# Control loader for flight simulators

**Who and why**
- We supply simulator builders, who fit the unit under the cockpit floor. It is a rotary electric servo actuator that gives stick, wheel or pedals the forces a pilot feels.
- Pilots notice play, friction and noise, so none may be felt or heard at the controls.

**Performance**
- 200 N m continuous, 350 N m for one second.
- 45° either way at up to 600°/s; full torque and top speed are not needed together.
- 2 kN continuous on a level push rod at mid-travel; rod travel at least 125 mm.
- Angle resolved to 0.001°; rod force measured through full peak load.

**Fit**
- At most 400 wide, 380 high and 310 mm deep at mid-travel, cables included, push rod excluded.
- 42 kg, its share of the motion platform's weight budget.
- Four M8 holding-down bolts, 300 × 196 mm.
- Push rod thread M12 × 1.75, female.
- Cabinet cables: M23 power, M23 feedback, nine-pin D-sub for signals.

**Supply and surroundings**
- 400 V three-phase servo drive in a separate cabinet, 1,500 W at most.
- Dry indoor air up to 45 °C; long daily sessions of reversing load.
- Exposed metal of the electrical enclosure earthed.

**Safety and service**
- A runaway at top speed with peak torque must end inside the unit, within 60° of the middle. Inspection afterwards is acceptable.
- Overtravel is signalled before the end of travel is hit.
- The output can be locked at mid-travel while the linkage is set.
- The electrical enclosure comes off without a lead being cut.

**Business**
- 300 units a year.
- Unit cost aim: €7,000, without drive and cabinet.

The designer's answer:

## What the pilot's hand asks of the shaft

At mid-travel, 200 N m must give 2 kN, so the lever is 200 / 2,000 = 0.100 m long. Its rod travel is 2 × 100 × sin 45° = 141 mm.

The worst working load comes at the end of travel, where a level rod meets a slanted lever: 350 / (0.1 × cos 45°) = 4,950 N. This sizes pin, link, bearings and feet. A runaway sizes the stops.

## No gears, and a wide, short motor

| Choice | Alternative | Why it loses |
|---|---|---|
| Motor straight on the lever's shaft | Small motor with a 10:1 gearbox | Tooth play at every reversal; motor inertia is felt 100 times over |
| Air gap about 241 mm across, stack 100 long | Gap 160 across | Torque goes with diameter² × length: the stack grows to 227 and the unit to about 400 deep, against 310 |
| Bought frameless motor | Own winding and magnet line | Tooling and test gear spread over only 300 units a year |
| Load cell in the push rod | Torque sensor on the shaft | Adds depth and a soft place between motor and lever |

The stator is 295 outside and 100 long, with 48 slots; the rotor has 44 poles. At a magnetic shear stress of 22 kPa the gap gives 2π × 0.1207² × 0.1 × 22,000 = 201 N m. At 28 N m/A, this takes 7.1 A, and the peak takes 12.5 A.

Top speed is 10.5 rad/s. The 1,500 W supply therefore allows at most 1,500 / 10.5 = 143 N m there, before losses.

## Losing 350 W without a fan

Copper loss is 3 × 7.1² × 1.62 Ω = 245 W cold, and about 310 W with the winding at 90 °C. A fan would be heard, so the heat must leave through drum, plates and feet. The stator is shrunk into an aluminium housing for good contact.

The fit is 0.4 mm tight. At 150 °C the housing opens by about 295 × 23 × 10⁻⁶ × 130 = 0.88 mm, so the stator drops in. In 45 °C air, with no heat taken by the base, 310 W would bring 107 °C at the case and 121 °C in the winding. Copper that hot loses more: I estimate a balance at 245 × (1 + 0.0039 × 111) = 351 W, 115 °C and 131 °C. Three thermistors, one per phase, guard against a held force that heats one phase most.

## A drum between two plates

The drum is a rear shield, a stator housing and a front bell, drawn together by six M5 tie screws. Two 6 mm arched plates carry it on angle feet. The feet point outward, which puts their bolts on the 196 mm pattern. Two cross bars tie the plates' lower corners.

The rod pulls 56 mm in front of the front plate, so at peak load that plate's foot takes 4,950 × 200 / 144 = 6.9 kN. With screws alone, an outer M6 would see an estimated 3.6 kN of shear but grip with only 2.1 kN. Two 8 mm steel dowels, 240 mm apart, therefore pin each foot to its plate. Without any help from the screws, a dowel carries 6.9 / 2 = 3.4 kN sideways. The axis lies 151 mm above the dowels and each plate takes half the torque, which adds (6,900 × 0.151 + 175) / 0.24 = 5.1 kN upright. Together that is 6.1 kN, or 6,100 / (8 × 5) = 153 MPa on the foot's hole, where 6061-T6 yields at about 275. A holding-down bolt pulls (6,900 × 0.175 + 175) / 0.3 = 4.6 kN, 18 mm from the upright. At yield the 5 mm leg needs 4,600 × 18 × 6 / (5² × 275) = 72 mm of its length for that, yet it ends 16 mm past the bolt: it must be thicker.

A shield cut from solid would start as a disc of 332 × 48 mm, or 11 kg. Sand casting avoids most of that cutting, and its pattern suits 300 a year better than a die-casting tool. Plates and box are laser-cut, so they need no press tools.

## Bearings close to the lever

Two 6009 ball bearings have their centres 113 mm apart. The lever's middle is 46 mm beyond the front one. At 4,950 N the front bearing carries 4,950 × 159 / 113 = 7.0 kN and the rear one 2.0 kN. Both are below the bearing's static rating of about 15 kN.

The front bearing locates the shaft; the rear one floats against a wave spring. Narrow gaps replace lip seals, whose friction would be felt. A bearingless 19-bit encoder sits on the rear end of the shaft.

## Lever and link

The steel lever is slit and clamped on the 40 mm shaft end by two M8 screws, with a key as reserve. The clamp holds an estimated 700 N m, twice the peak torque, so the key has no play to show.

An M8 rod end sits in the lever's fork. Behind it, an adapter carries a fatigue-rated ±10 kN load cell, whose outer M12 stud takes the push rod. Peak load uses half the cell's range.

## Ending a runaway

Two polyurethane buffers, 50 across with a 13 mm wall, meet the lever at 48°. Collars and circlips lie outside the lever's width, so it meets no steel.

I estimate a squeeze of 5 mm, or 7 when warm, with 19 kN. Squeezed by 5 mm, the buffer pushes √(79² − 42²) = 67 mm from the axis, which makes about 1,270 N m. The clamp takes 700, and the key 570 N m / 21 mm / (3.9 × 20 mm²) = about 350 MPa. At its collar the post bends with 19,000 × 20 / 1,297 mm³ = 293 MPa, and its screw's clamping comes on top. Normalised C45 yields at about 305, so the posts must become tempered 42CrMo4.

The posts stand in the carrier that also holds the front bearing; four M10 screws pass the blow's torque on to the drum. An inductive switch sees a cam of ±46° and is set to open before the buffer is met. For setting the linkage, an M6 screw through the lever enters a fixed boss.

## Making the pieces at 300 a year

| Pieces | Material | Process and what it asks |
|---|---|---|
| Shield, bell | A356 | Sand cast; 2° draft, seats machined |
| Housing | 6061-T6 | Sawn tube, milled; seat and bell register in one setting |
| Plates | 6061-T6 | Laser-cut, drilled; dowel holes reamed with the feet on |
| Feet | 6061-T6 | Sawn angle, drilled; dowel holes reamed with the plates |
| Hub, carrier, cap, cross bars | 6061-T6 | Turned |
| Shaft | 42CrMo4 | Turned, seats ground together |
| Lever | 42CrMo4 | Milled, broached, then slit |
| Pin, adapter | 42CrMo4 | Turned from hexagon bar |
| Stop posts, rigging boss | C45; posts to become 42CrMo4 | Turned |
| Pin spacers | Brass C360 | Turned |
| Buffers | Polyurethane (TPU) | Sawn from tube |
| Brackets | DC01 | Laser-cut, one bend |
| Box, lid | 5052-H32 | Laser-cut, bent |
| Signal board | FR4 | Etched, components placed |

Motor, bearings, encoder, load cell, rod end, switch, connectors and fasteners are bought.

## Wires, assembly and service

Motor leads and encoder cable enter the junction box through grommets of 16 mm bore, which pass their plugs. The box is wired on the bench and comes off without cutting a lead. Load cell and switch cables run beside the drum through keyholes in the plates; the cell's cable has a free loop for the stroke. Serrated washers bite through the coat at the earth points.

1. Drop the stator into the hot housing and fit the rear shield.
2. Build the rotor with its rear bearing, and guide it in on a mandrel against the magnets' pull.
3. Close with the bell; fit carrier, front bearing, locknut, cap and encoder.
4. Screw each foot to its plate, ream both together and drive in the dowels; add these sides and the cross bars.
5. Fit stops, lever with link, and switch.
6. Fit and plug in the box.

## Check against the brief

| Target | Verdict |
|---|---|
| 200 / 350 N m | To be tested, once the feet are thicker; 201 N m calculated continuous |
| ±45°, 600°/s | Angle met, buffers at 48°; speed to be tested |
| 2 kN, 125 mm travel | Travel met, 141 mm; force to be tested with the torque |
| No play, friction or noise felt or heard | To be tested; no gears, lip seals or fan; the motor's maker must state the cogging |
| 0.001° | Resolution met: 360 / 2¹⁹ = 0.0007° |
| Rod force measured | Met: ±10 kN range for 4.95 kN |
| 400 × 380 × 310 mm | About 345 × 341 × 273, with the cable loop. Width not shown with the cabinet's plugs and cables: they have 400 − 179 − 66 = 155 mm, to be checked once chosen |
| 42 kg | Missed: about 46.5 kg, of which the motor is 22.6. A shorter motor would fall below 200 N m, and 4.5 kg is a fifth of all the rest: can the buyer's platform carry it? |
| M8 pattern, rod thread, connectors | Met: 300 × 196 mm; M12 × 1.75 stud; two M23, nine-pin D-sub |
| 400 V, 1,500 W | To be tested; the drive is set to draw no more than 1,500 W |
| 45 °C air, long reversing sessions | To be tested, after fatigue of feet, pin and rod end is worked out |
| Enclosure earthed | Met: box and lid have earth leads |
| Runaway within 60° | To be tested, once the posts are stronger; 52 to 54° estimated |
| Overtravel signal | To be tested: the switch must open between the cam's end at 46° and the buffer at 48° |
| Lock at mid-travel | Met |
| No lead cut in service | Met |
| €7,000 | Not costed; served by the bought motor, castings, laser-cut sheet and lack of gearbox |

These weak spots remain:

- **Front bearing:** a full runaway puts about 19 × 159 / 113 = 27 kN on it, above its static rating. It must be inspected afterwards, and probably changed.
- **Heat:** the encoder is good to 115 °C, no more than the hottest case estimate. The base frame must draw heat from the feet; how much has to be tested. If it can't take enough, the housing needs cooling ribs. Polyurethane ages above about 80 °C and the signal board has no heat rating yet, so both must be chosen to suit.
- **No brake:** nothing holds the lever without power, so a heavy control could drop on a hand. A contactor in the cabinet therefore shorts the motor's phases whenever the drive's torque is off, be it by power failure, stop button or a trip; even a winding at 131 °C then resists with 28² / (3 × 1.62 × 1.43) = 113 N m at 1 rad/s, and the lever only sinks. Its three contacts close when the coil loses current, and the drive gives torque only once an auxiliary contact shows them open. At top speed a cold winding sends at most 10.5 × 28 / (3 × 1.62) = 60 A through them, so they are rated for 63 A.

The model that follows cures neither the weight nor the heat, nor the feet and stop posts. I won't release it before these two are stronger and the buyer has accepted the weight and stated what heat the base frame takes; the heat can then be measured on the first unit.

design.py (build123d, millimetres) builds the pieces and their assembly, and ends with product, the parts list, where each made piece names the folder of its shop programs. Its other words: bodies: what moves as one, the first standing still; joins: how the copies of a body hold; joints: a tree, each at 0 in the pose drawn; after: joints that move first; holds_by: the pair that keeps a setting, or hand, or load; cables: drawn only; order: each copy with the way it comes from, and how far; show: about six seconds of the product at work; stands: false if it is held, hung or bolted down; mounted: what a wall, door or bench holds; part_of: the larger machine; yearly: how many are made in a year; spec: the ratings, loads, sizes and flows of such a product; drives: what moves each axis; tools: tool points with their payload. Part 1 of 3:

FILE: design.py
"""Rotary direct-drive control loader, 200 N m: a torque motor between two arched plates swings a lever through 90 degrees."""
import functools
import math

from build123d import *


# Pieces on the motor's axis are built about z, with x upward; their z is the product's y, from the middle of the drum.

# ---- Standard sizes
PITCH = {2.5: 0.45, 3: 0.5, 4: 0.7, 5: 0.8, 6: 1, 8: 1.25, 10: 1.5, 12: 1.75}
TAP_DRILL = {3: 2.5, 4: 3.3, 5: 4.2, 6: 5, 8: 6.8, 10: 8.5, 12: 10.2}
CLEAR = {2.5: 2.9, 3: 3.4, 4: 4.5, 5: 5.5, 6: 6.6, 8: 9, 10: 11}
CAP_HEAD = {2.5: (4.5, 2), 3: (5.5, 2.5), 4: (7, 3), 5: (8.5, 4), 6: (10, 5), 8: (13, 6), 10: (16, 8)}  # ISO 4762: head, key
WASHER = {4: (4.3, 9, 0.8), 5: (5.3, 10, 1), 6: (6.4, 12, 1.6)}  # ISO 7089
CIRCLIP = {24: (1.2, 11.45, 1.3, 15), 45: (1.75, 21.25, 1.85, 26)}  # DIN 471: thickness, the groove's radius and width, outer radius
SERRATED = {4: (4.3, 8, 0.5), 5: (5.3, 10, 0.6)}  # DIN 6798 A, which bites through the coat; drawn flat
CLINCH_HOLE, REAM = 4.2, 0.2
EDGE = 0.5  # lead-in chamfers and broken edges
SLIP, WIDE_SLIP = 0.04, 0.15  # play of a register, off the spigot's diameter: up to 100 across, and over
TIGHT = 0.01  # k5 journals
DOWEL_PRESS = 0.02  # the hole that keeps a dowel is reamed so much under size
DOWEL_PLAY, DOWEL_SLOT = 0.02, 2  # beside a register a dowel only clocks: it enters a radial slot, so much wider and longer

# ---- Frame
AXIS_HEIGHT = 175
DRUM_R = 166
DRUM_END = 69
PLATE_T = 6
PLATE_FACE = DRUM_END + PLATE_T
PLATE_CORNER = 20
PLATE_PLAY = 1  # round the bearing carrier
RIM_R = 159  # circle of the M5 rim screws
REAR_SCREWS = [20, 60, 100, 140, 180, 220, 260, 300, 340]  # degrees from the top, toward +x
FRONT_SCREWS = [0, 40, 80, 120, 160, 180, 200, 240, 280, 320]
TIE_SCREWS = [40, 80, 160, 200, 280, 320]
FOOT_ANGLE, EARTH_ANGLE, REAR_CLIP_ANGLE = 180, 220, 100
CELL_CLIP_ANGLE, SWITCH_CLIP_ANGLE = 80, 120
HIDDEN_ANGLES = [160, 200]  # these heads stand in holes of the feet
NOTCH_W = 10
KEYHOLE_X, KEYHOLE_Z, KEYHOLE_D, KEYHOLE_SLOT = 156, 104, 10, 5
FOOT_L, FOOT_LEG, FOOT_T = 2 * DRUM_R, 40, 5
FOOT_HEAD_HOLE = 12
FOOT_BOLT_X, FOOT_BOLT_Z = 76, 20
FOOT_DOWEL_D, FOOT_DOWEL_L, FOOT_DOWEL_X, FOOT_DOWEL_Z, FOOT_DOWEL_OUT = 8, 16, 120, 24, 1  # they carry the rod's pull in shear; reamed through foot and plate together
FOOT_HOLE_LINE = 23  # from the heel
FOOT_HOLES = [(-150, 9), (-50, 5), (0, 14), (50, 5), (150, 9)]  # x, diameter; the outer two take M8 holding-down bolts
BAR_D, BAR_X, BAR_Z = 16, 146, 31
BAR_THREAD = 15
RIG_PARK_X, RIG_PARK_Z = -142, 59  # where the rigging screw, which locks the lever at mid-stroke, is kept

# ---- Drum: rear shield, stator housing, front bell
REAR_SEAM, FRONT_SEAM = -59, 22
REGISTER_R = 153.5
REGISTER_DEPTH, SPIGOT_H, REGISTER_L, SLEEVE_RELIEF = 3, 2.5, 8, 0.5
SHOULDER_R = 144.5
WEB_FACE = 62  # inner faces of both castings
RIM_THREAD, DOWEL_D, DOWEL_L, DOWEL_DEPTH = 12, 5, 12, 7
REAR_DOWEL_ANGLE, FRONT_DOWEL_ANGLE = 0, 20
STOCK, CAST_FILLET, DRAFT, PARTING = 2.5, 3, 2, DRUM_END - 0.5
RIB_T, RIB_END, RIB_LOW = 7, 117, 7
SHIELD_RIBS, SHIELD_BOSS_R, SHIELD_BOSS_END, SHIELD_RIM_R, SHIELD_RIB_H = 6, 47, -21, 147, 32
POCKET_R, POCKET_FLOOR, ENCODER_SEAT, SHAFT_HOLE_R = 32, -55, -52, 12
SPRING_SEAT, RECESS_R, RECESS_FLOOR = -42, 31, -46
LEAD_R, LEAD_HOLE = 132, 22  # way of the motor leads
BELL_RIBS, BELL_HUB_R, BELL_HUB_END, BELL_BORE_END, BELL_RIM_R, BELL_RIB_H = 8, 76, 51, 52, 151, 9

# ---- Motor: a bought frameless torque motor of 48 slots and 44 poles
STATOR_R, BORE_R, STACK_END = 147.5, 121, 50
# Shrink fit H7/v6: the stator drops into the housing at 150 C. A housing at 115 C is still 0.08 tight, and holds 1900 N m.
SHRINK = 0.4
REAR_GROWTH, FRONT_GROWTH = 0.1, 0.25  # the fit widens the housing's registers, which are cut so much smaller in diameter
STATOR_PIN_L, STATOR_PIN_HOLE, STATOR_PIN_ANGLE = 30, 5.1, 45  # clocks the leads to their hole
SLOTS, TOOTH_W, SLOT_MOUTH, TIP_R, WEDGE_R, SLOT_FLOOR, SLOT_CORNER = 48, 8, 2.5, 122.2, 123.2, 141.2, 0.5
POTTING_IN, POTTING_OUT, POTTING_END = 121.5, 143.5, 59
THERMISTOR, THERMISTOR_TEETH = (8, 3, 2), (2, 6, 10)  # one in each phase, since a held force heats the phases unequally
POLES, MAGNET_T, MAGNET_ARC, MAGNET_RIB, BAND_T = 44, 4, 6.5, 0.8, 0.3
RING_R, RING_BORE_R, RING_FLANGE_R, FLANGE_REAR, FLANGE_FRONT = 116, 110, 96, -3, 7
RING_SCREWS, RING_SCREW_R = 12, 103
HUB_R, HUB_BOSS_R, HUB_WEB, HUB_FACE = 109.5, 44, 4, 16
HUB_SCREWS, HUB_SCREW_R, HUB_DOWEL_ANGLE, HUB_DOWEL_D, HUB_DOWEL_L = 6, 34, 30, 6, 24
HUB_WINDOW_D, HUB_WINDOW_R = 42, 71

# ---- Shaft and bearings: two 6009, DIN 471 circlip, M45 x 1.5 locknut, DIN 6885 key
JOURNAL_R, BEARING_R, BEARING_W, INNER_RING_R, OUTER_RING_R = 22.5, 37.5, 16, 27, 33
BALL_ROW_R, BALL_ROW_D = (JOURNAL_R + BEARING_R) / 2, 8.7
REAR_BEARING, FRONT_BEARING = -39, 74
BEARING_END = FRONT_BEARING + BEARING_W
SHAFT_R, FLANGE_R, FLANGE_T = 26, 42, 12
STUB_R, STUB_END, STUB_THREAD, JOURNAL_END, CENTRE_DEPTH = 6, -60, 11, -45, 7
CIRCLIP_T, CIRCLIP_GROOVE_R, CIRCLIP_GROOVE_W, _ = CIRCLIP[2 * JOURNAL_R]
NECK_R, RELIEF_W, NUT_PITCH, NUT_R, NUT_W = 21.3, 3, 1.5, 32.5, 10
THREAD_END = BEARING_END + NUT_W + 1
SEAT_R, LEVER_IN, LEVER_OUT = 20, 110, 146
LEVER_MID = (LEVER_IN + LEVER_OUT) / 2
KEY_W, KEY_H, KEY_L, KEY_DEPTH, KEYWAY_TOP = 12, 8, 32, 5, 23.3
SPRING_T, SPRING_PRESS = 0.6, 0.2
ENCODER_R, ENCODER_H, ENCODER_SCREW_R, ENCODER_SINK, ENCODER_HUB_R, ENCODER_LEAD_R = 29, 20, 24, 5, 10, 18

# ---- Bearing carrier and cap
CARRIER_R, CARRIER_FACE, CARRIER_PILOT_R, CARRIER_PILOT_END, CARRIER_LIP = 103, 92, 50, 57, 70
CARRIER_SCREWS, CARRIER_SCREW_R, CARRIER_SINK_D, CARRIER_SINK = [45, 135, 225, 315], 63, 18, 11
CARRIER_DOWEL_ANGLE, CARRIER_DOWEL_HOLE = 180, 5.1  # the dowel only clocks it, and has play
CAP_R, CAP_T, CAP_NOSE_R, CAP_BORE_R, CAP_LIP, CAP_END, CAP_SCREWS, CAP_SCREW_R = 50, 6, 37, 33.5, 103, 108, 6, 44
SEAL_GAP = 0.3
CAP_FACE = CARRIER_FACE + 0.3  # the flange stands off, so that the spigot clamps the bearing's outer ring

# ---- Output: lever, M8 rod end, load cell, stops, overtravel switch
STROKE, CAM_ANGLE, STOP_ANGLE = 45, 46, 48  # the switch opens just past the cam's edge, before the buffer is met
LINK_SWING = 57  # of the link against the lever: the stroke, a squeezed buffer and a sloping push rod
LEVER_L, LEVER_HUB_R, LEVER_TIP_R, ARM_ROOT_W, ARM_FILLET, CAM_R = 100, 36, 13, 44, 11, 52
ARM_TAPER = math.degrees(math.asin((ARM_ROOT_W / 2 - LEVER_TIP_R) / LEVER_L))
FORK_W, FORK_ROOT, SLIT_W = 18, 60, 2
CLAMP_R, CLAMP_PITCH, CLAMP_SEAT, CLAMP_SINK_D = 28, 18, 16, 14
RIG_R, RIG_HOLE, RIG_THREAD = 82, 6.1, 12
BOSS_R, BOSS_SPIGOT_R, BOSS_PRESS, BOSS_FOOT, BOSS_END = 8, 6, 0.04, 80, LEVER_IN - 1
PIN_D, PIN_PLAY, PIN_HEAD, PIN_HEAD_H, PIN_SHANK, PIN_THREAD, PIN_RELIEF_R, PIN_RELIEF_W = 8, 0.03, 13, 7, 35.5, 11, 2.3, 2
BALL_W, BALL_R, EYE_R, EYE_W, ROD_END_L, ROD_END_THREAD = 12, 7.9, 12, 9, 36, 16
SPACER_R, SPACER_W = 5.5, (FORK_W - BALL_W) / 2 - 0.05
ADAPTER_FLATS, ADAPTER_L, ADAPTER_NECK_R, ADAPTER_NECK_L, ADAPTER_THREAD = 17, 32, 7, 8, 14
ADAPTER_STUD, ADAPTER_RELIEF_R, ADAPTER_RELIEF_W = 14, 3.1, 3
CELL_R, CELL_L, CELL_THREAD, CELL_STUD, CELL_ENGAGED, GLAND_END = 12.5, 26, 12, 20, 12, 19
CELL_START = ROD_END_L + ADAPTER_L + CELL_STUD - CELL_ENGAGED
POST_AT, POST_COLLAR_R, POST_R, BUFFER_R = 79, 22.5, 12, 25
POST_SOCKET, POST_SEAT, POST_SINK_D, POST_SINK = 86, 108, 17, 11
BUFFER_END, POST_END = LEVER_OUT + 1, 151  # collar and circlip lie outside the lever's width, so that it meets only the buffer
POST_ANGLE = STOP_ANGLE - ARM_TAPER + math.degrees(math.asin((ARM_ROOT_W / 2 + BUFFER_R) / POST_AT))
POST_FOOT = POST_SOCKET + EDGE
SWITCH_D, SWITCH_L, SWITCH_GAP, SWITCH_NUT = 8, 40, 1.2, (13, 4)  # its two nuts set the gap, and so the angle at which it opens
BRACKET_AT, BRACKET_END, BRACKET_W, BRACKET_H, BRACKET_SCREW_AT, BRACKET_SCREW_PITCH = 62, 84, 42, 48, 76, 26
BRACKET_SLOT = 3  # sideways, to make that angle the same at both ends

# ---- Junction box: x to the right, y up, z out of the plate
BOX_W, BOX_H, BOX_DEPTH, BOX_Z = 80, 180, 41, 233
SHEET, BEND_R = 2, 2
BOX_FLANGE = 12
BOX_GAP, BOX_RETURN, BOX_RELIEF = 0.5, 13, 2
WALL_END = BOX_H / 2 - SHEET - BOX_GAP
RETURN_END = BOX_H / 2 - SHEET - BEND_R - BOX_GAP
BOX_SCREWS = [(x, y) for x in (-35, 35) for y in (-96.5, 96.5)]
LID_SCREWS = [(x, y) for x in (-32, 32) for y in (-70, 0, 70)]
SOCKET_LINE, POWER_Y, FEEDBACK_Y, SIGNAL_Y, LID_EARTH_Z = 21, 50, 0, -46, 24
M23_HOLE, M23_SCREWS, M23_FLANGE, M23_FLANGE_T, M23_R, M23_L, M23_BACK = 20.5, 19.8, 26, 3, 11.5, 25, 12  # M23 flange receptacle
DSUB = {9: (25, 16.9, 31), 15: (33.3, 25.2, 39.2)}  # D-sub DE-9 and DA-15: posts, shell, flange
DSUB_SHELL_H, DSUB_FLANGE_H, DSUB_POST, DSUB_BACK = 8.3, 12.5, 4.3, 7
HOOD = {9: (33, 21, 12, 22, 41), 15: (41, 26, 13, 27, 63)}  # wide, narrow, end of the wide part, end of the taper, length
HOOD_T, HOOD_EAR, HOOD_RIM, HOOD_RECESS, HOOD_SEAM = 16, 4, 2.5, 0.5, 0.4
HOOD_RIBS, HOOD_RIB_PITCH, HOOD_BUSH_R, HOOD_BUSH_L = {9: 4, 15: 9}, 3, 4, 4
M23_FLUTES, M23_FLUTE_W = 8, 3  # on the power receptacle's barrel
GROMMETS = [(0, AXIS_HEIGHT + LEAD_R - BOX_Z), (0, AXIS_HEIGHT - ENCODER_LEAD_R - BOX_Z)]
GROMMET_HOLE, GROMMET_BORE, GROMMET_D, GROMMET_LIP = 20, 16, 23, 1.5  # the plugs of motor and encoder pass
EARTH_STUD = (-20, 76)
BOARD_W, BOARD_H, BOARD_T, BOARD_CORNER, BOARD_Y, BOARD_Z, BOARD_HOLE = 50, 84, 1.6, 2, -18, 8, 3.2
BOARD_HOLES = [(x, y) for x in (-18, 18) for y in (-37, 37)]
BOARD_PLUGS = {  # controller, load cell, switch, encoder, thermistors, feedback receptacle
    "J1": (-12, -24), "J2": (12, 14), "J3": (12, -24), "J4": (20, -22), "J5": (20, 20), "J6": (20, 2)}
MOTOR_SOCKET = (17, 48, 23)  # middle of its cut-out, on the bracket's outer face
SOCKET_W, SOCKET_BACK, SOCKET_FRONT, SOCKET_CUTOUT = 11.6, 14, 10, (16.4, 12)  # 4.2 mm pitch, 2 x 2
PLUG_W, PLUG_L, PLUG_KEY, WIRE_PITCH = 9.6, 10, 2, 4.2
HOLDER_W, HOLDER_L, HOLDER_H, HOLDER_SCREW_AT, HOLDER_SCREW_PITCH = 26, 20, 26, 14, 12
CELL_CABLE, SWITCH_CABLE = 4.8, 3.2
BUNDLE = CELL_CABLE + SWITCH_CABLE
CLIP_T, CLIP_W, CLIP_REACH = 0.8, 10, 12
BUSH_LIP, BUSH_BEAD, BUSH_SLIT = 1, 0.3, 1
LUG_T = 0.8

FROM_BASE = (Align.CENTER, Align.CENTER, Align.MIN)
FROM_TOP = (Align.CENTER, Align.CENTER, Align.MAX)


# ---- Sketch and hole helpers
def polar(r, angle):
    return r * math.cos(math.radians(angle)), r * math.sin(math.radians(angle))


def spaced(count, start=0):
    return [start + k * 360 / count for k in range(count)]


def on_plate(x, z):
    """A place given from the floor, in the coordinates of the pieces on the axis."""
    return z - AXIS_HEIGHT, x


def box_on_plate(x, y):
    return on_plate(x, BOX_Z + y)


def chamfered(corners):
    """Corners (r, z), or (r, z, chamfer), as a plain list of points."""
    points = []
    for k, (r, z, *size) in enumerate(corners):
        for other in (corners[k - 1], corners[(k + 1) % len(corners)]) if size else ():
            share = size[0] / math.dist((r, z), other[:2])
            points.append((r + (other[0] - r) * share, z + (other[1] - z) * share))
        if not size:
            points.append((r, z))
    return points


def section(corners):
    """The half section of a round piece."""
    with BuildSketch(Plane.XZ) as half:
        Polygon(*chamfered(corners), align=None)
    return half.sketch


def ring_section(inner, outer, start, end):
    return section([(inner, start), (outer, start), (outer, end), (inner, end)])


def holes(places, d, start, end):
    """Holes along z, between two levels."""
    with Locations(*[(x, y, (start + end) / 2) for x, y in places]):
        Cylinder(d / 2, abs(end - start), mode=Mode.SUBTRACT)


def drill_depth(size, thread):
    return thread + 3 * PITCH[size]


def tapped(places, size, face, thread):
    """Blind tapped holes from a face; a negative thread runs toward -z."""
    holes(places, size, face, face + thread)
    holes(places, TAP_DRILL[size], face, face + math.copysign(drill_depth(size, abs(thread)), thread))


def reamed(places, d, face, depth):
    """Blind dowel holes; the drill runs on a little further than the reamer."""
    holes(places, d, face, face + depth)
    holes(places, round(d) - REAM, face, face + depth + math.copysign(1, depth))


def dowel_slot(radius, angle, d):
    with BuildSketch() as slot:
        with Locations(polar(radius, angle)):
            SlotOverall(d + DOWEL_SLOT, d + DOWEL_PLAY, rotation=angle)
    return slot.sketch


def slotted(slot, start, end):
    """A slot along z, between two levels."""
    extrude(Plane.XY.offset(start) * slot, end - start, dir=(0, 0, 1), mode=Mode.SUBTRACT)


def rim(angles):
    return [polar(RIM_R, a) for a in angles]


# ---- Frame
BAR_HOLES = [on_plate(x, BAR_Z) for x in (-BAR_X, BAR_X)]
FOOT_BOLT_HOLES = [on_plate(x, FOOT_BOLT_Z) for x in (-FOOT_BOLT_X, FOOT_BOLT_X)]
FOOT_DOWEL_HOLES = [on_plate(x, FOOT_DOWEL_Z) for x in (-FOOT_DOWEL_X, FOOT_DOWEL_X)]
PLATE_TAPS = [box_on_plate(*p) for p in (*BOX_SCREWS, EARTH_STUD)]
OPEN_NOTCHES = [a for a in TIE_SCREWS if a not in HIDDEN_ANGLES]
GROMMET_ROOM = GROMMET_D + 2


def arch(notches=()):
    """Outline of both plates: a round top, straight sides and a keyhole for cables in each."""
    with BuildSketch() as outline:
        Rectangle(DRUM_R, 2 * DRUM_R, align=(Align.MAX, Align.CENTER))
        fillet(outline.vertices().group_by(Axis.X)[0], PLATE_CORNER)
        Circle(DRUM_R)
        for side in (-1, 1):
            with Locations(on_plate(side * KEYHOLE_X, KEYHOLE_Z)):
                Circle(KEYHOLE_D / 2, mode=Mode.SUBTRACT)
            with Locations(on_plate(side * DRUM_R, KEYHOLE_Z)):
                Rectangle(KEYHOLE_SLOT, 2 * (DRUM_R - KEYHOLE_X), mode=Mode.SUBTRACT)
        for angle in notches:
            with Locations(polar(DRUM_R, angle)):
                SlotCenterToCenter(2 * (DRUM_R - RIM_R), NOTCH_W, rotation=angle, mode=Mode.SUBTRACT)
    return outline.sketch


def make_connector_plate():
    with BuildPart() as plate:
        extrude(arch(OPEN_NOTCHES), PLATE_T)
        holes([(0, 0)], 2 * POCKET_R, 0, PLATE_T)
        holes([(LEAD_R, 0)], GROMMET_ROOM, 0, PLATE_T)
        holes(rim(HIDDEN_ANGLES), NOTCH_W, 0, PLATE_T)
        holes(rim(REAR_SCREWS), CLEAR[5], 0, PLATE_T)
        holes(BAR_HOLES + FOOT_BOLT_HOLES, CLEAR[6], 0, PLATE_T)
        holes(FOOT_DOWEL_HOLES, FOOT_DOWEL_D - DOWEL_PRESS, 0, PLATE_T)
        holes(PLATE_TAPS, 4, 0, PLATE_T)
    return plate.part


def make_output_plate():
    with BuildPart() as plate:
        extrude(arch(), PLATE_T)
        holes([(0, 0)], 2 * CARRIER_R + PLATE_PLAY, 0, PLATE_T)
        holes(rim(FRONT_SCREWS), CLEAR[5], 0, PLATE_T)
        holes([*BAR_HOLES, *FOOT_BOLT_HOLES, on_plate(RIG_PARK_X, RIG_PARK_Z)], CLEAR[6], 0, PLATE_T)
        holes(FOOT_DOWEL_HOLES, FOOT_DOWEL_D - DOWEL_PRESS, 0, PLATE_T)
    return plate.part


UPRIGHT_HOLES = [  # x, z, diameter
    *[(side * x, z, CLEAR[6]) for x, z in ((BAR_X, BAR_Z), (FOOT_BOLT_X, FOOT_BOLT_Z)) for side in (-1, 1)],
    *[(x, AXIS_HEIGHT + up, FOOT_HEAD_HOLE) for up, x in rim(HIDDEN_ANGLES)],
    (0, AXIS_HEIGHT - RIM_R, CLEAR[5]),
    *[(side * FOOT_DOWEL_X, FOOT_DOWEL_Z, FOOT_DOWEL_D - DOWEL_PRESS) for side in (-1, 1)],
]


def make_foot():
    with BuildPart() as foot:
        with BuildSketch(Plane.YZ):
            Rectangle(FOOT_LEG, FOOT_T, align=Align.MIN)
            Rectangle(FOOT_T, FOOT_LEG, align=Align.MIN)
        extrude(amount=FOOT_L / 2, both=True)
        for x, d in FOOT_HOLES:
            holes([(x, FOOT_HOLE_LINE)], d, 0, FOOT_T)
        with BuildSketch(Plane.XZ):
            for x, z, d in UPRIGHT_HOLES:
                with Locations((x, z)):
                    Circle(d / 2)
        extrude(amount=-FOOT_T, mode=Mode.SUBTRACT)
    return foot.part


def make_cross_bar():
    with BuildPart() as bar:
        Cylinder(BAR_D / 2, 2 * DRUM_END)
        chamfer(bar.edges().filter_by(GeomType.CIRCLE), EDGE)
        tapped([(0, 0)], 6, -DRUM_END, BAR_THREAD)
        tapped([(0, 0)], 6, DRUM_END, -BAR_THREAD)
    return bar.part


# ---- Drum; its round faces are milled, since 332 is over the lathe's swing
SPIGOT_R = REGISTER_R - WIDE_SLIP / 2
REAR_REGISTER_R, FRONT_SPIGOT_R = REGISTER_R - REAR_GROWTH / 2, SPIGOT_R - FRONT_GROWTH / 2
STATOR_SEAT_R, STATOR_PIN_FLOOR = STATOR_R - SHRINK / 2, STACK_END - STATOR_PIN_L - 1
SLEEVE_R = REGISTER_R - SLEEVE_RELIEF
REGISTER_FLOOR = REAR_SEAM + REGISTER_DEPTH
SPIGOT_END = REAR_SEAM + SPIGOT_H
ENCODER_PILOT_R = ENCODER_R + SLIP  # centres the bearingless encoder
ENCODER_SCREWS = [polar(ENCODER_SCREW_R, a) for a in spaced(3)]
STATOR_PIN = [polar(STATOR_R, STATOR_PIN_ANGLE)]
CARRIER_HOLES = [polar(CARRIER_SCREW_R, a) for a in CARRIER_SCREWS]
CARRIER_DOWEL = [polar(CARRIER_SCREW_R, CARRIER_DOWEL_ANGLE)]
REAR_DOWEL, FRONT_DOWEL = rim([REAR_DOWEL_ANGLE]), rim([FRONT_DOWEL_ANGLE])
REAR_SLOT, FRONT_SLOT = (RIM_R, REAR_DOWEL_ANGLE, DOWEL_D), (RIM_R, FRONT_DOWEL_ANGLE, DOWEL_D)


def make_stator_housing():
    with BuildPart() as housing:
        revolve(section([
            (SHOULDER_R, REGISTER_FLOOR), (REAR_REGISTER_R, REGISTER_FLOOR), (REAR_REGISTER_R, REAR_SEAM, EDGE), (DRUM_R, REAR_SEAM),
            (DRUM_R, FRONT_SEAM, EDGE), (FRONT_SPIGOT_R, FRONT_SEAM), (FRONT_SPIGOT_R, FRONT_SEAM + REGISTER_L), (SLEEVE_R, FRONT_SEAM + REGISTER_L),
            (SLEEVE_R, STACK_END, EDGE), (STATOR_SEAT_R, STACK_END, 2 * EDGE), (STATOR_SEAT_R, -STACK_END), (SHOULDER_R, -STACK_END)]), Axis.Z)
        holes(rim(TIE_SCREWS), CLEAR[5], REAR_SEAM, FRONT_SEAM)
        tapped(rim(REAR_SCREWS), 5, REAR_SEAM, RIM_THREAD)
        reamed(REAR_DOWEL, DOWEL_D - DOWEL_PRESS, REAR_SEAM, DOWEL_DEPTH)
        reamed(FRONT_DOWEL, DOWEL_D - DOWEL_PRESS, FRONT_SEAM, -DOWEL_DEPTH)
        holes(STATOR_PIN, STATOR_PIN_HOLE, STATOR_PIN_FLOOR, STACK_END)
    return housing.part


def lean(height):
    return height * math.tan(math.radians(DRAFT))


def cast_outside(back, parting, rim_top):
    """Back and rim of a casting, drafted both ways from the parting."""
    widest = DRUM_R + STOCK + lean(abs(rim_top - parting))
    return [(0, back), (widest - lean(abs(back - parting)), back), (widest, parting), (DRUM_R + STOCK, rim_top)]


def cast_section(corners, web):
    """The half section of a casting, with a radius wherever a wall rises from the web's face."""
    with BuildSketch() as half:
        Polygon(*corners, align=None)
        fillet(half.vertices().filter_by_position(Axis.Y, web - 0.1, web + 0.1), CAST_FILLET)
    return Plane.XZ * half.sketch


def cast_pocket(radius, mouth, floor):
    """The half section of a pocket on the axis, which is cast in and machined later."""
    with BuildSketch() as half:
        Polygon((0, mouth), (radius, mouth), (radius - lean(abs(floor - mouth)), floor), (0, floor), align=None)
        fillet(half.vertices().sort_by_distance((radius, floor, 0))[0], CAST_FILLET)
    return Plane.XZ * half.sketch


def rib(root, high):
    """A drafted rib along x, with a radius at its foot, that stands on z = 0 and falls outward from a hub of radius root."""
    half, sunk, slope = RIB_T / 2, 0.1, (high - RIB_LOW) / (RIB_END - root)
    flare, start = half + 2 * CAST_FILLET, root - RIB_T
    with BuildSketch() as flank:
        Polygon((0, -1), (flare, -1), (flare, -sunk), (half, -sunk), (half - lean(high), high), (0, high), align=None)
        fillet(flank.vertices().sort_by_distance((half, 0, 0))[0], CAST_FILLET)
    coves = []
    for z in (-sunk, high):  # the radius between rib and hub, which both lean
        x, y = math.sqrt((root + lean(high - z)) ** 2 - flare ** 2 / 2) - sunk, half - lean(z) - sunk
        with BuildSketch(Plane.XY.offset(z)) as cove:
            with Locations((x, y)):
                Rectangle(2 * CAST_FILLET, 2 * CAST_FILLET)
            with Locations((x + CAST_FILLET, y + CAST_FILLET)):
                Circle(CAST_FILLET, mode=Mode.SUBTRACT)
        coves.append(cove.sketch)
    with BuildPart() as fin:
        loft(coves)
        side = Plane.YZ.offset(RIB_END - half) * flank.sketch
        extrude(side, RIB_END - half - start, dir=(-1, 0, 0))
        revolve(side, Axis((RIB_END - half, 0, 0), (0, 0, -1)), 90)
        mirror(about=Plane.XZ)
        with BuildSketch(Plane.XZ):
            Polygon((start - RIB_T, high + 2 * slope * RIB_T), (RIB_END + RIB_T, RIB_LOW - slope * RIB_T), (RIB_END + RIB_T, 2 * high), (start - RIB_T, 2 * high), align=None)
        extrude(amount=flare, both=True, mode=Mode.SUBTRACT)
    return fin.part


@functools.cache
def shield_casting():
    back, rim_top, boss_top = -DRUM_END - STOCK, SPIGOT_END + STOCK, SHIELD_BOSS_END + STOCK
    fin = rib(SHIELD_BOSS_R, SHIELD_RIB_H)
    with BuildPart() as casting:
        revolve(cast_section([
            *cast_outside(back, -PARTING, rim_top), (SHIELD_RIM_R, rim_top), (SHIELD_RIM_R - lean(rim_top + WEB_FACE), -WEB_FACE),
            (SHIELD_BOSS_R + lean(boss_top + WEB_FACE), -WEB_FACE), (SHIELD_BOSS_R, boss_top), (0, boss_top)], -WEB_FACE), Axis.Z)
        revolve(cast_pocket(RECESS_R, boss_top, SPRING_SEAT + STOCK), Axis.Z, mode=Mode.SUBTRACT)
        with Locations((0, 0, -WEB_FACE)), PolarLocations(0, SHIELD_RIBS, 180 / SHIELD_RIBS):
            add(fin)
    return casting.part


def make_rear_shield():
    casting = shield_casting()
    with BuildPart() as shield:
        add(casting)
        revolve(section([
            (SHAFT_HOLE_R, ENCODER_SEAT), (ENCODER_PILOT_R, ENCODER_SEAT), (ENCODER_PILOT_R, POCKET_FLOOR), (POCKET_R, POCKET_FLOOR), (POCKET_R, -DRUM_END, EDGE),
            (DRUM_R, -DRUM_END), (DRUM_R, REAR_SEAM), (SPIGOT_R, REAR_SEAM), (SPIGOT_R, SPIGOT_END, EDGE),
            (LEAD_R, SPIGOT_END), (LEAD_R, SHIELD_BOSS_END), (BEARING_R, SHIELD_BOSS_END, 2 * EDGE), (BEARING_R, SPRING_SEAT),
            (RECESS_R, SPRING_SEAT), (RECESS_R, RECESS_FLOOR), (SHAFT_HOLE_R, RECESS_FLOOR)]), Axis.Z, mode=Mode.INTERSECT)
        holes(rim(REAR_SCREWS + TIE_SCREWS), CLEAR[5], -DRUM_END, REAR_SEAM)
        slotted(dowel_slot(*REAR_SLOT), -DRUM_END, REAR_SEAM)
        holes([(LEAD_R, 0)], LEAD_HOLE, -DRUM_END, SPIGOT_END)
        holes(ENCODER_SCREWS, 3, ENCODER_SEAT, RECESS_FLOOR)
    return shield.part


@functools.cache
def bell_casting():
    back, rim_top, hub_top = DRUM_END + STOCK, FRONT_SEAM - STOCK, BELL_HUB_END - STOCK
    fin = rib(BELL_HUB_R, BELL_RIB_H)
    with BuildPart() as casting:
        revolve(cast_section([
            *cast_outside(back, PARTING, rim_top), (BELL_RIM_R, rim_top),
            (BELL_RIM_R - lean(WEB_FACE - rim_top), WEB_FACE), (BELL_HUB_R + lean(WEB_FACE - hub_top), WEB_FACE), (BELL_HUB_R, hub_top), (0, hub_top)], WEB_FACE), Axis.Z)
        revolve(cast_pocket(CARRIER_PILOT_R - STOCK, hub_top, WEB_FACE), Axis.Z, mode=Mode.SUBTRACT)
        with Locations(Location((0, 0, WEB_FACE), (180, 0, 0))), PolarLocations(0, BELL_RIBS, 180 / BELL_RIBS):
            add(fin)
    return casting.part


def make_front_bell():
    casting = bell_casting()
    with BuildPart() as bell:
        add(casting)
        revolve(section([
            (CARRIER_PILOT_R, DRUM_END, EDGE), (DRUM_R, DRUM_END), (DRUM_R, FRONT_SEAM, EDGE), (REGISTER_R, FRONT_SEAM, 2 * EDGE), (REGISTER_R, BELL_BORE_END),
            (LEAD_R, BELL_BORE_END), (LEAD_R, BELL_HUB_END), (CARRIER_PILOT_R, BELL_HUB_END)]), Axis.Z, mode=Mode.INTERSECT)
        tapped(rim(TIE_SCREWS), 5, FRONT_SEAM, RIM_THREAD)
        tapped(rim(FRONT_SCREWS), 5, DRUM_END, -RIM_THREAD)
        slotted(dowel_slot(*FRONT_SLOT), FRONT_SEAM, FRONT_SEAM + DOWEL_DEPTH)
        holes(CARRIER_HOLES, 10, BELL_HUB_END, DRUM_END)
        reamed(CARRIER_DOWEL, DOWEL_D - DOWEL_PRESS, DRUM_END, -DOWEL_DEPTH)
    return bell.part


# ---- Stator, as the motor's maker delivers it
def slot_half_width(r):
    half = math.pi / SLOTS
    return r * math.tan(half) - TOOTH_W / 2 / math.cos(half)


SLOT_SIDE = [(TIP_R, SLOT_MOUTH / 2), (WEDGE_R, slot_half_width(WEDGE_R)), (SLOT_FLOOR, slot_half_width(SLOT_FLOOR))]
THERMISTOR_ANGLES = [tooth * 360 / SLOTS for tooth in THERMISTOR_TEETH]


def both_sides(side):
    return [(u, -v) for u, v in side] + side[::-1]


def stator_slots(mouth):
    """All slots, from a radius in their mouths outward."""
    with BuildSketch() as slot:
        Polygon(*both_sides([(mouth, SLOT_MOUTH / 2), *SLOT_SIDE]), align=None)
        fillet(slot.vertices().group_by(Axis.X)[-1], SLOT_CORNER)
    with BuildSketch() as slots:
        with PolarLocations(0, SLOTS, 180 / SLOTS):
            add(slot.sketch)
    return slots.sketch


def make_stator_core():
    """Sheets of 0.5, baked into one stack, and ground outside."""
    with BuildPart() as core:
        revolve(section([(BORE_R, -STACK_END), (STATOR_R, -STACK_END, EDGE), (STATOR_R, STACK_END, EDGE), (BORE_R, STACK_END)]), Axis.Z)
        slotted(stator_slots(BORE_R - 1), -STACK_END, STACK_END)
        holes(STATOR_PIN, STATOR_PIN_HOLE, -STACK_END, STACK_END)
    return core.part


def make_stator_winding():
    """Tooth coils with their liners, end insulators, phase separators and sleeved links, vacuum-potted into one body.
    34 turns of 1.32 wire fill 56 % of a slot: 1.62 ohm a phase, and 28 N m/A."""
    with BuildPart() as winding:
        extrude(stator_slots(POTTING_IN + EDGE), STACK_END, both=True)
        for side in (-1, 1):
            revolve(section([
                (POTTING_IN, side * STACK_END), (POTTING_OUT, side * STACK_END),
                (POTTING_OUT, side * POTTING_END, 1), (POTTING_IN, side * POTTING_END, 1)]), Axis.Z)
        with Locations(*[Rot(0, 0, a) * Pos(LEAD_R, 0, -POTTING_END) for a in THERMISTOR_ANGLES]):
            Box(*THERMISTOR, align=FROM_BASE, mode=Mode.SUBTRACT)
    return winding.part


def make_thermistor():
    with BuildPart() as bead:
        Box(*THERMISTOR, align=FROM_BASE)
    return bead.part


# ---- Rotor: ring, magnets and band come as one from the motor's maker
RING_HOLES = [polar(RING_SCREW_R, a) for a in spaced(RING_SCREWS)]
HUB_HOLES = [polar(HUB_SCREW_R, a) for a in spaced(HUB_SCREWS)]
HUB_DOWEL, HUB_SLOT = [polar(HUB_SCREW_R, HUB_DOWEL_ANGLE)], (HUB_SCREW_R, HUB_DOWEL_ANGLE, HUB_DOWEL_D)
HUB_WINDOWS = [polar(HUB_WINDOW_R, a) for a in spaced(HUB_SCREWS, HUB_DOWEL_ANGLE)]
HUB_PILOT_R = RING_FLANGE_R - WIDE_SLIP / 2


RING_SECTION = [
    (RING_BORE_R, -STACK_END, EDGE), (RING_R, -STACK_END, EDGE), (RING_R, STACK_END, EDGE), (RING_BORE_R, STACK_END, EDGE),
    (RING_BORE_R, FLANGE_FRONT), (RING_FLANGE_R, FLANGE_FRONT, EDGE), (RING_FLANGE_R, FLANGE_REAR), (RING_BORE_R, FLANGE_REAR)]


def make_rotor_ring():
    """A low rib between each two magnets keeps their pitch."""
    free = 360 / POLES - MAGNET_ARC
    with BuildPart() as fin:
        revolve(ring_section(RING_R - 1, RING_R + MAGNET_RIB, EDGE - STACK_END, STACK_END - EDGE), Axis.Z, free)
    with BuildPart() as ring:
        revolve(section(RING_SECTION), Axis.Z)
        with PolarLocations(0, POLES, MAGNET_ARC):
            add(fin.part)
        holes(RING_HOLES, 6, FLANGE_REAR, FLANGE_FRONT)
    return ring.part


def make_magnet():
    with BuildPart() as magnet:
        revolve(ring_section(RING_R, RING_R + MAGNET_T, -STACK_END, STACK_END), Axis.Z, MAGNET_ARC)
    return magnet.part


def make_magnet_band():
    with BuildPart() as band:
        revolve(ring_section(RING_R + MAGNET_T, RING_R + MAGNET_T + BAND_T, -STACK_END, STACK_END), Axis.Z)
    return band.part


HUB_SECTION = [
    (SHAFT_R, 0, 2 * EDGE), (HUB_BOSS_R, 0), (HUB_BOSS_R + HUB_WEB, HUB_WEB), (HUB_PILOT_R, HUB_WEB, EDGE), (HUB_PILOT_R, FLANGE_FRONT),
    (HUB_R, FLANGE_FRONT, EDGE), (HUB_R, HUB_FACE, EDGE), (SHAFT_R, HUB_FACE)]


def make_rotor_hub():
    with BuildPart() as hub:
        revolve(section(HUB_SECTION), Axis.Z)
        holes(HUB_WINDOWS, HUB_WINDOW_D, 0, HUB_FACE)
        holes(HUB_HOLES, CLEAR[8], 0, HUB_FACE)
        slotted(dowel_slot(*HUB_SLOT), 0, HUB_FACE)
        holes(RING_HOLES, CLEAR[6], 0, HUB_FACE)
    return hub.part


K5_R = JOURNAL_R + TIGHT / 2
HUB_SEAT_R, LEVER_SEAT_R, STUB_SEAT_R = SHAFT_R - SLIP / 2, SEAT_R - SLIP / 4, STUB_R - SLIP / 4
RELIEF = (BEARING_END - 1, BEARING_END - 1 + RELIEF_W)
CIRCLIP_GROOVE = (REAR_BEARING - CIRCLIP_GROOVE_W, REAR_BEARING)


SHAFT_SECTION = [
    (0, STUB_END), (STUB_SEAT_R, STUB_END, EDGE), (STUB_SEAT_R, JOURNAL_END), (K5_R, JOURNAL_END, 2 * EDGE), (K5_R, REAR_BEARING + BEARING_W),
    (SHAFT_R, REAR_BEARING + BEARING_W), (SHAFT_R, -FLANGE_T), (FLANGE_R, -FLANGE_T, EDGE), (FLANGE_R, 0, EDGE), (HUB_SEAT_R, 0),
    (HUB_SEAT_R, FRONT_BEARING, EDGE), (K5_R, FRONT_BEARING), (K5_R, RELIEF[0]), (NECK_R, RELIEF[0]), (NECK_R, RELIEF[1]), (JOURNAL_R, RELIEF[1]),
    (JOURNAL_R, THREAD_END - JOURNAL_R + NECK_R), (NECK_R, THREAD_END), (NECK_R, LEVER_IN), (LEVER_SEAT_R, LEVER_IN), (LEVER_SEAT_R, LEVER_OUT, 2 * EDGE), (0, LEVER_OUT)]


def make_shaft():
    with BuildPart() as shaft:
        revolve(section(SHAFT_SECTION), Axis.Z)
        revolve(ring_section(CIRCLIP_GROOVE_R, SHAFT_R, *CIRCLIP_GROOVE), Axis.Z, mode=Mode.SUBTRACT)
        with BuildSketch(Plane.YZ.offset(SEAT_R - KEY_DEPTH)):
            with Locations((0, LEVER_MID)):
                SlotOverall(KEY_L, KEY_W, rotation=90)
        extrude(amount=KEY_H, mode=Mode.SUBTRACT)
        holes(HUB_HOLES, 8, -FLANGE_T, 0)
        holes(HUB_DOWEL, HUB_DOWEL_D - DOWEL_PRESS, -FLANGE_T, 0)
        tapped([(0, 0)], 5, STUB_END, STUB_THREAD)
        revolve(section([(0, LEVER_OUT), (CENTRE_DEPTH * math.tan(math.pi / 6), LEVER_OUT), (0, LEVER_OUT - CENTRE_DEPTH)]), Axis.Z, mode=Mode.SUBTRACT)
    return shaft.part


def make_key():
    with BuildPart() as key:
        with BuildSketch(Plane.YZ):
            SlotOverall(KEY_L, KEY_W, rotation=90)
        extrude(amount=KEY_H)
    return key.part


# ---- Bearings and what holds them
def make_bearing_inner():
    with BuildPart() as ring:
        revolve(section([(JOURNAL_R, 0, 1), (INNER_RING_R, 0), (INNER_RING_R, BEARING_W), (JOURNAL_R, BEARING_W, 1)]), Axis.Z)
        with Locations((0, 0, BEARING_W / 2)):
            Torus(BALL_ROW_R, BALL_ROW_D / 2 + 0.03, mode=Mode.SUBTRACT)
    return ring.part


def make_bearing_outer():
    """The outer ring, with the row of balls and the shields, which are set back from its faces."""
    inner, sunk = INNER_RING_R + 0.05, 0.8
    with BuildPart() as ring:
        revolve(section([
            (inner, sunk), (OUTER_RING_R, sunk), (OUTER_RING_R, 0), (BEARING_R, 0, 1), (BEARING_R, BEARING_W, 1),
            (OUTER_RING_R, BEARING_W), (OUTER_RING_R, BEARING_W - sunk), (inner, BEARING_W - sunk)]), Axis.Z)
        with Locations((0, 0, BEARING_W / 2)):
            Torus(BALL_ROW_R, BALL_ROW_D / 2)
    return ring.part


def make_wave_spring():
    """Drawn a little higher than its gap, which it presses open."""
    outer, rise = BEARING_R - 0.5, REAR_BEARING - SPRING_SEAT + SPRING_PRESS - SPRING_T
    crests = [(outer * k / 2, rise * (k % 2) - SPRING_PRESS / 2) for k in range(-3, 4)]
    with BuildPart() as spring:
        with BuildSketch(Plane.XZ):
            with BuildLine():
                low = Spline(*crests, tangents=[(1, 0), (1, 0)])
                high = Spline(*[(x, z + SPRING_T) for x, z in crests], tangents=[(1, 0), (1, 0)])
                Line(low @ 0, high @ 0)
                Line(low @ 1, high @ 1)
            make_face()
        extrude(amount=BEARING_R, both=True)
        revolve(ring_section(OUTER_RING_R - 1, outer, -BEARING_W, BEARING_W), Axis.Z, mode=Mode.INTERSECT)
    return spring.part


def make_circlip(shaft):
    thickness, inner, _, outer = CIRCLIP[shaft]
    middle = (inner + outer) / 2
    with BuildPart() as clip:
        with BuildSketch():
            Circle(outer)
            Circle(inner, mode=Mode.SUBTRACT)
            with Locations((outer, 0)):
                Rectangle(outer, 3, mode=Mode.SUBTRACT)
            with Locations(*[polar(middle, math.degrees(side * 4 / middle)) for side in (-1, 1)]):
                Circle((outer - inner) / 4, mode=Mode.SUBTRACT)
        extrude(amount=thickness)
    return clip.part


def make_locknut():
    with BuildPart() as nut:
        revolve(section([(JOURNAL_R, 0), (NUT_R - 4.5, 0), (NUT_R, 2.5), (NUT_R, NUT_W, EDGE), (JOURNAL_R, NUT_W)]), Axis.Z)
        with PolarLocations(NUT_R, 4):
            Box(5, 6, NUT_W, align=FROM_BASE, mode=Mode.SUBTRACT)
    return nut.part


CAP_HOLES = [polar(CAP_SCREW_R, a) for a in spaced(CAP_SCREWS, 180 / CAP_SCREWS)]
POST_HOLES = [polar(POST_AT, a) for a in (-POST_ANGLE, POST_ANGLE)]
BRACKET_HOLES = [(-BRACKET_SCREW_AT, side * BRACKET_SCREW_PITCH / 2) for side in (-1, 1)]
PILOT_R = CARRIER_PILOT_R - SLIP / 2
CAP_SPIGOT_R = BEARING_R - SLIP
BOSS_HOLE = CARRIER_FACE - BOSS_FOOT + 1


CARRIER_SECTION = [
    (SHAFT_R + SEAL_GAP, CARRIER_PILOT_END, EDGE), (PILOT_R, CARRIER_PILOT_END, 2 * EDGE), (PILOT_R, DRUM_END), (CARRIER_R, DRUM_END, EDGE),
    (CARRIER_R, CARRIER_FACE, 2 * EDGE), (BEARING_R, CARRIER_FACE, EDGE), (BEARING_R, FRONT_BEARING), (CAP_BORE_R, FRONT_BEARING),
    (CAP_BORE_R, CARRIER_LIP), (SHAFT_R + SEAL_GAP, CARRIER_LIP)]


def make_bearing_carrier():
    with BuildPart() as carrier:
        revolve(section(CARRIER_SECTION), Axis.Z)
        holes(CARRIER_HOLES, CLEAR[10], DRUM_END, CARRIER_FACE)
        holes(CARRIER_HOLES, CARRIER_SINK_D, CARRIER_FACE - CARRIER_SINK, CARRIER_FACE)
        holes(CARRIER_DOWEL, CARRIER_DOWEL_HOLE, DRUM_END, CARRIER_FACE)
        holes(POST_HOLES, 10, DRUM_END, CARRIER_FACE)
        holes(POST_HOLES, 2 * POST_R, POST_SOCKET, CARRIER_FACE)
        tapped(CAP_HOLES + BRACKET_HOLES, 5, CARRIER_FACE, -RIM_THREAD)
        reamed([(RIG_R, 0)], 2 * BOSS_SPIGOT_R, CARRIER_FACE, -BOSS_HOLE)
    return carrier.part


CAP_SECTION = [
    (CAP_BORE_R, BEARING_END), (CAP_SPIGOT_R, BEARING_END, EDGE), (CAP_SPIGOT_R, CAP_FACE), (CAP_R, CAP_FACE),
    (CAP_R, CARRIER_FACE + CAP_T, EDGE), (CAP_NOSE_R, CARRIER_FACE + CAP_T), (CAP_NOSE_R, CAP_END, 2 * EDGE),
    (NECK_R + SEAL_GAP, CAP_END), (NECK_R + SEAL_GAP, CAP_LIP, EDGE), (CAP_BORE_R, CAP_LIP)]


def make_bearing_cap():
    with BuildPart() as cap:
        revolve(section(CAP_SECTION), Axis.Z)
        holes(CAP_HOLES, CLEAR[5], CAP_FACE, CARRIER_FACE + CAP_T)
    return cap.part


ENCODER_BACK = ENCODER_SEAT - ENCODER_H
ENCODER_HUB_END = STUB_END - 4


def make_encoder_body():
    with BuildPart() as body:
        revolve(section([(ENCODER_HUB_R + 0.1, ENCODER_SEAT), (ENCODER_R, ENCODER_SEAT, EDGE), (ENCODER_R, ENCODER_BACK, 1), (ENCODER_HUB_R + 0.1, ENCODER_BACK)]), Axis.Z)
        holes(ENCODER_SCREWS, CLEAR[3], ENCODER_BACK, ENCODER_SEAT)
        holes(ENCODER_SCREWS, 6.5, ENCODER_BACK, ENCODER_BACK + ENCODER_SINK)
    return body.part


def make_encoder_hub():
    with BuildPart() as hub:
        revolve(section([
            (CLEAR[5] / 2, ENCODER_HUB_END), (ENCODER_HUB_R, ENCODER_HUB_END), (ENCODER_HUB_R, RECESS_FLOOR - 2),
            (STUB_R, RECESS_FLOOR - 2, EDGE), (STUB_R, STUB_END), (CLEAR[5] / 2, STUB_END)]), Axis.Z)
    return hub.part


# ---- Output
CLAMP_LEVELS = [LEVER_MID - CLAMP_PITCH / 2, LEVER_MID + CLAMP_PITCH / 2]


def lever_outline():
    """Hub, tapered arm and, below, the cam that the overtravel switch sees over the whole stroke; its radial flanks drop away at once."""
    root, tip = polar(ARM_ROOT_W / 2, 90 - ARM_TAPER), polar(LEVER_TIP_R, 90 - ARM_TAPER)
    with BuildSketch() as outline:
        Polygon((0, 0), *[polar(2 * CAM_R, 180 + side * CAM_ANGLE) for side in (-1, 1)], align=None)
        Circle(CAM_R, mode=Mode.INTERSECT)
        Circle(LEVER_HUB_R)
        Polygon(*both_sides([root, (LEVER_L + tip[0], tip[1])]), align=None)
        fillet([v for v in outline.vertices() if abs(math.hypot(v.X, v.Y) - LEVER_HUB_R) < 0.01], ARM_FILLET)
        with Locations((LEVER_L, 0)):
            Circle(LEVER_TIP_R)
    return outline.sketch


def make_lever():
    with BuildPart() as lever:
        extrude(Plane.XY.offset(LEVER_IN) * lever_outline(), LEVER_OUT - LEVER_IN, dir=(0, 0, 1))
        holes([(0, 0)], 2 * SEAT_R, LEVER_IN, LEVER_OUT)
        revolve(section([(0, LEVER_IN), (SEAT_R + EDGE, LEVER_IN), (0, LEVER_IN + SEAT_R + EDGE)]), Axis.Z, mode=Mode.SUBTRACT)
        holes([(LEVER_L, 0)], PIN_D, LEVER_IN, LEVER_OUT)
        holes([(RIG_R, 0)], RIG_HOLE, LEVER_IN, LEVER_OUT)
        with Locations((0, 0, LEVER_MID)):
            Box(KEYWAY_TOP, KEY_W, LEVER_OUT - LEVER_IN, align=(Align.MIN, Align.CENTER, Align.CENTER), mode=Mode.SUBTRACT)
            Box(CAM_R, SLIT_W, LEVER_OUT - LEVER_IN, align=(Align.MAX, Align.CENTER, Align.CENTER), mode=Mode.SUBTRACT)
        with BuildSketch(Plane.XZ):
            with Locations((FORK_ROOT + LEVER_L / 2, LEVER_MID)):
                SlotOverall(LEVER_L, FORK_W)
        extrude(amount=LEVER_HUB_R, both=True, mode=Mode.SUBTRACT)
        for d, start, end in ((CLAMP_SINK_D, -CAM_R, -CLAMP_SEAT), (CLEAR[8], -CLAMP_SEAT, 0), (8, 0, CAM_R)):
            with BuildSketch(Plane.XZ.offset(-start)):
                with Locations(*[(-CLAMP_R, z) for z in CLAMP_LEVELS]):
                    Circle(d / 2)
            extrude(amount=start - end, mode=Mode.SUBTRACT)
    return lever.part


PIN_R = (PIN_D - PIN_PLAY) / 2
PIN_END = -PIN_SHANK - PIN_THREAD


PIN_SECTION = [
    (0, 0), (PIN_R, 0), (PIN_R, -PIN_SHANK, EDGE), (PIN_RELIEF_R, -PIN_SHANK), (PIN_RELIEF_R, -PIN_SHANK - PIN_RELIEF_W),
    (3, -PIN_SHANK - PIN_RELIEF_W), (3, PIN_END, 0.7), (0, PIN_END)]


def make_lever_pin():
    """A fitted bolt for the rod end's bore of 8, with an M6 tail."""
    with BuildPart() as pin:
        with BuildSketch():
            RegularPolygon(PIN_HEAD / 2, 6, major_radius=False)
        extrude(amount=PIN_HEAD_H)
        revolve(section(PIN_SECTION), Axis.Z)
    return pin.part


def make_pin_spacer():
    with BuildPart() as spacer:
        revolve(ring_section(PIN_D / 2 + 0.05, SPACER_R, -SPACER_W / 2, SPACER_W / 2), Axis.Z)
    return spacer.part


def make_rod_end_ball():
    with BuildPart() as ball:
        Sphere(BALL_R)
        Box(2 * BALL_R, 2 * BALL_R, BALL_W, mode=Mode.INTERSECT)
        Cylinder(PIN_D / 2, BALL_W, mode=Mode.SUBTRACT)
    return ball.part


def make_rod_end():
    """ISO 12240-4 series K, female M8; the shank points along y."""
    with BuildPart() as eye:
        Cylinder(EYE_R, EYE_W)
        with BuildSketch():
            Polygon((0, 9), (4, 9), (6.25, 15), (6.25, ROD_END_L - 5), (8, ROD_END_L - 5), (8, ROD_END_L),
                    (4, ROD_END_L), (4, ROD_END_L - ROD_END_THREAD), (0, ROD_END_L - ROD_END_THREAD), align=None)
        revolve(axis=Axis.Y)
        Sphere(BALL_R + 0.03, mode=Mode.SUBTRACT)
    return eye.part


ADAPTER_CORNER = ADAPTER_FLATS / 2 / math.cos(math.pi / 6)
ADAPTER_SECTION = [
    (0, -ADAPTER_STUD), (4, -ADAPTER_STUD, 0.9), (4, -ADAPTER_RELIEF_W), (ADAPTER_RELIEF_R, -ADAPTER_RELIEF_W), (ADAPTER_RELIEF_R, 0), (ADAPTER_NECK_R, 0),
    (ADAPTER_NECK_R, ADAPTER_NECK_L), (ADAPTER_CORNER, ADAPTER_NECK_L + ADAPTER_CORNER - ADAPTER_NECK_R), (ADAPTER_CORNER, ADAPTER_L), (0, ADAPTER_L)]

def make_cell_adapter():
    """Drawn against the rod end's face with 12 kN, so that the M8 thread feels little of the reversing load. Its neck passes through the fork."""
    with BuildPart() as adapter:
        with BuildSketch(Plane.XY.offset(-ADAPTER_STUD)):
            RegularPolygon(ADAPTER_FLATS / 2, 6, major_radius=False)
        extrude(amount=ADAPTER_STUD + ADAPTER_L)
        revolve(section([(r + 0.01 * (r == ADAPTER_CORNER), *rest) for r, *rest in ADAPTER_SECTION]), Axis.Z, mode=Mode.INTERSECT)
        tapped([(0, 0)], CELL_THREAD, ADAPTER_L, -ADAPTER_THREAD)
    return adapter.part


def make_load_cell():
    """In line, with an M12 stud at each end; its gland points along x."""
    stud = CELL_THREAD / 2
    with BuildPart() as cell:
        revolve(section([
            (0, -CELL_STUD), (stud, -CELL_STUD, 1), (stud, 0), (CELL_R, 0, 1), (CELL_R, CELL_L, 1),
            (stud, CELL_L), (stud, CELL_L + CELL_STUD, 1), (0, CELL_L + CELL_STUD)]), Axis.Z)
        with BuildSketch(Plane.YZ):
            with Locations((0, CELL_L / 2)):
                RegularPolygon(4.5, 6, major_radius=False)
        extrude(amount=GLAND_END)
    return cell.part


POST_CLIP = 2 * POST_R
_, POST_GROOVE_R, POST_GROOVE_W, _ = CIRCLIP[POST_CLIP]
POST_GROOVE = (BUFFER_END, BUFFER_END + POST_GROOVE_W)
POST_SECTION = [
    (CLEAR[10] / 2, POST_FOOT), (POST_R - SLIP, POST_FOOT, EDGE), (POST_R - SLIP, CARRIER_FACE), (POST_COLLAR_R, CARRIER_FACE),
    (POST_COLLAR_R, POST_SEAT, EDGE), (POST_R, POST_SEAT), (POST_R, POST_END, EDGE), (CLEAR[10] / 2, POST_END)]


def make_stop_post():
    """Its spigot takes the lever's blow in shear, its collar the moment."""
    with BuildPart() as post:
        revolve(section(POST_SECTION), Axis.Z)
        revolve(ring_section(POST_GROOVE_R, POST_COLLAR_R, *POST_GROOVE), Axis.Z, mode=Mode.SUBTRACT)
        holes([(0, 0)], POST_SINK_D, POST_END - POST_SINK, POST_END)
    return post.part


def make_stop_buffer():
    """Polyurethane, 95 Shore A. Full speed with 350 N m behind it squeezes the wall of 13 by 5, or by 7 when it is warm, with 19 kN."""
    with BuildPart() as buffer:
        revolve(ring_section(POST_R, BUFFER_R, POST_SEAT, BUFFER_END), Axis.Z)
    return buffer.part


BOSS_SECTION = [
    (0, BOSS_FOOT), (BOSS_SPIGOT_R + BOSS_PRESS / 2, BOSS_FOOT, EDGE), (BOSS_SPIGOT_R + BOSS_PRESS / 2, CARRIER_FACE),
    (BOSS_R, CARRIER_FACE), (BOSS_R, BOSS_END), (0, BOSS_END)]


def make_rigging_boss():
    """Reaches across to the lever, so that the rigging screw is loaded in shear, not bent."""
    with BuildPart() as boss:
        revolve(section(BOSS_SECTION), Axis.Z)
        holes([(0, 0)], CLEAR[6], BOSS_FOOT, BOSS_END - RIG_THREAD)
        holes([(0, 0)], 6, BOSS_END - RIG_THREAD, BOSS_END)
    return boss.part


def bracket_slots():
    with BuildSketch() as slots:
        with Locations(*BRACKET_HOLES):
            SlotCenterToCenter(BRACKET_SLOT, CLEAR[5], rotation=90)
    return slots.sketch


def angle_bracket(heel, length, high, wide):
    """Bent from sheet. Its foot lies on z = 0, from the heel toward -x."""
    with BuildPart() as bracket:
        with BuildSketch(Plane.XZ) as side:
            Polygon((heel - length, 0), (heel, 0), (heel, high), (heel - SHEET, high), (heel - SHEET, SHEET), (heel - length, SHEET), align=None)
            fillet(side.vertices().sort_by_distance((heel - SHEET, SHEET, 0))[0], BEND_R)
            fillet(side.vertices().sort_by_distance((heel, 0, 0))[0], BEND_R + SHEET)
        extrude(amount=wide / 2, both=True)
        ends = bracket.edges().filter_by(Axis.Z).group_by(Axis.X)[0] + bracket.edges().filter_by(Axis.X).group_by(Axis.Z)[-1]
        fillet(ends, BEND_R)
    return bracket.part


def make_switch_bracket():
    blank, slots = angle_bracket(-BRACKET_AT, BRACKET_END - BRACKET_AT, BRACKET_H, BRACKET_W), bracket_slots()
    with BuildPart() as bracket:
        add(blank)
        slotted(slots, 0, SHEET)
        with Locations((-BRACKET_AT, 0, LEVER_MID - CARRIER_FACE)):
            Cylinder(SWITCH_D / 2 + 0.25, 4 * SHEET, rotation=(0, 90, 0), mode=Mode.SUBTRACT)
    return bracket.part
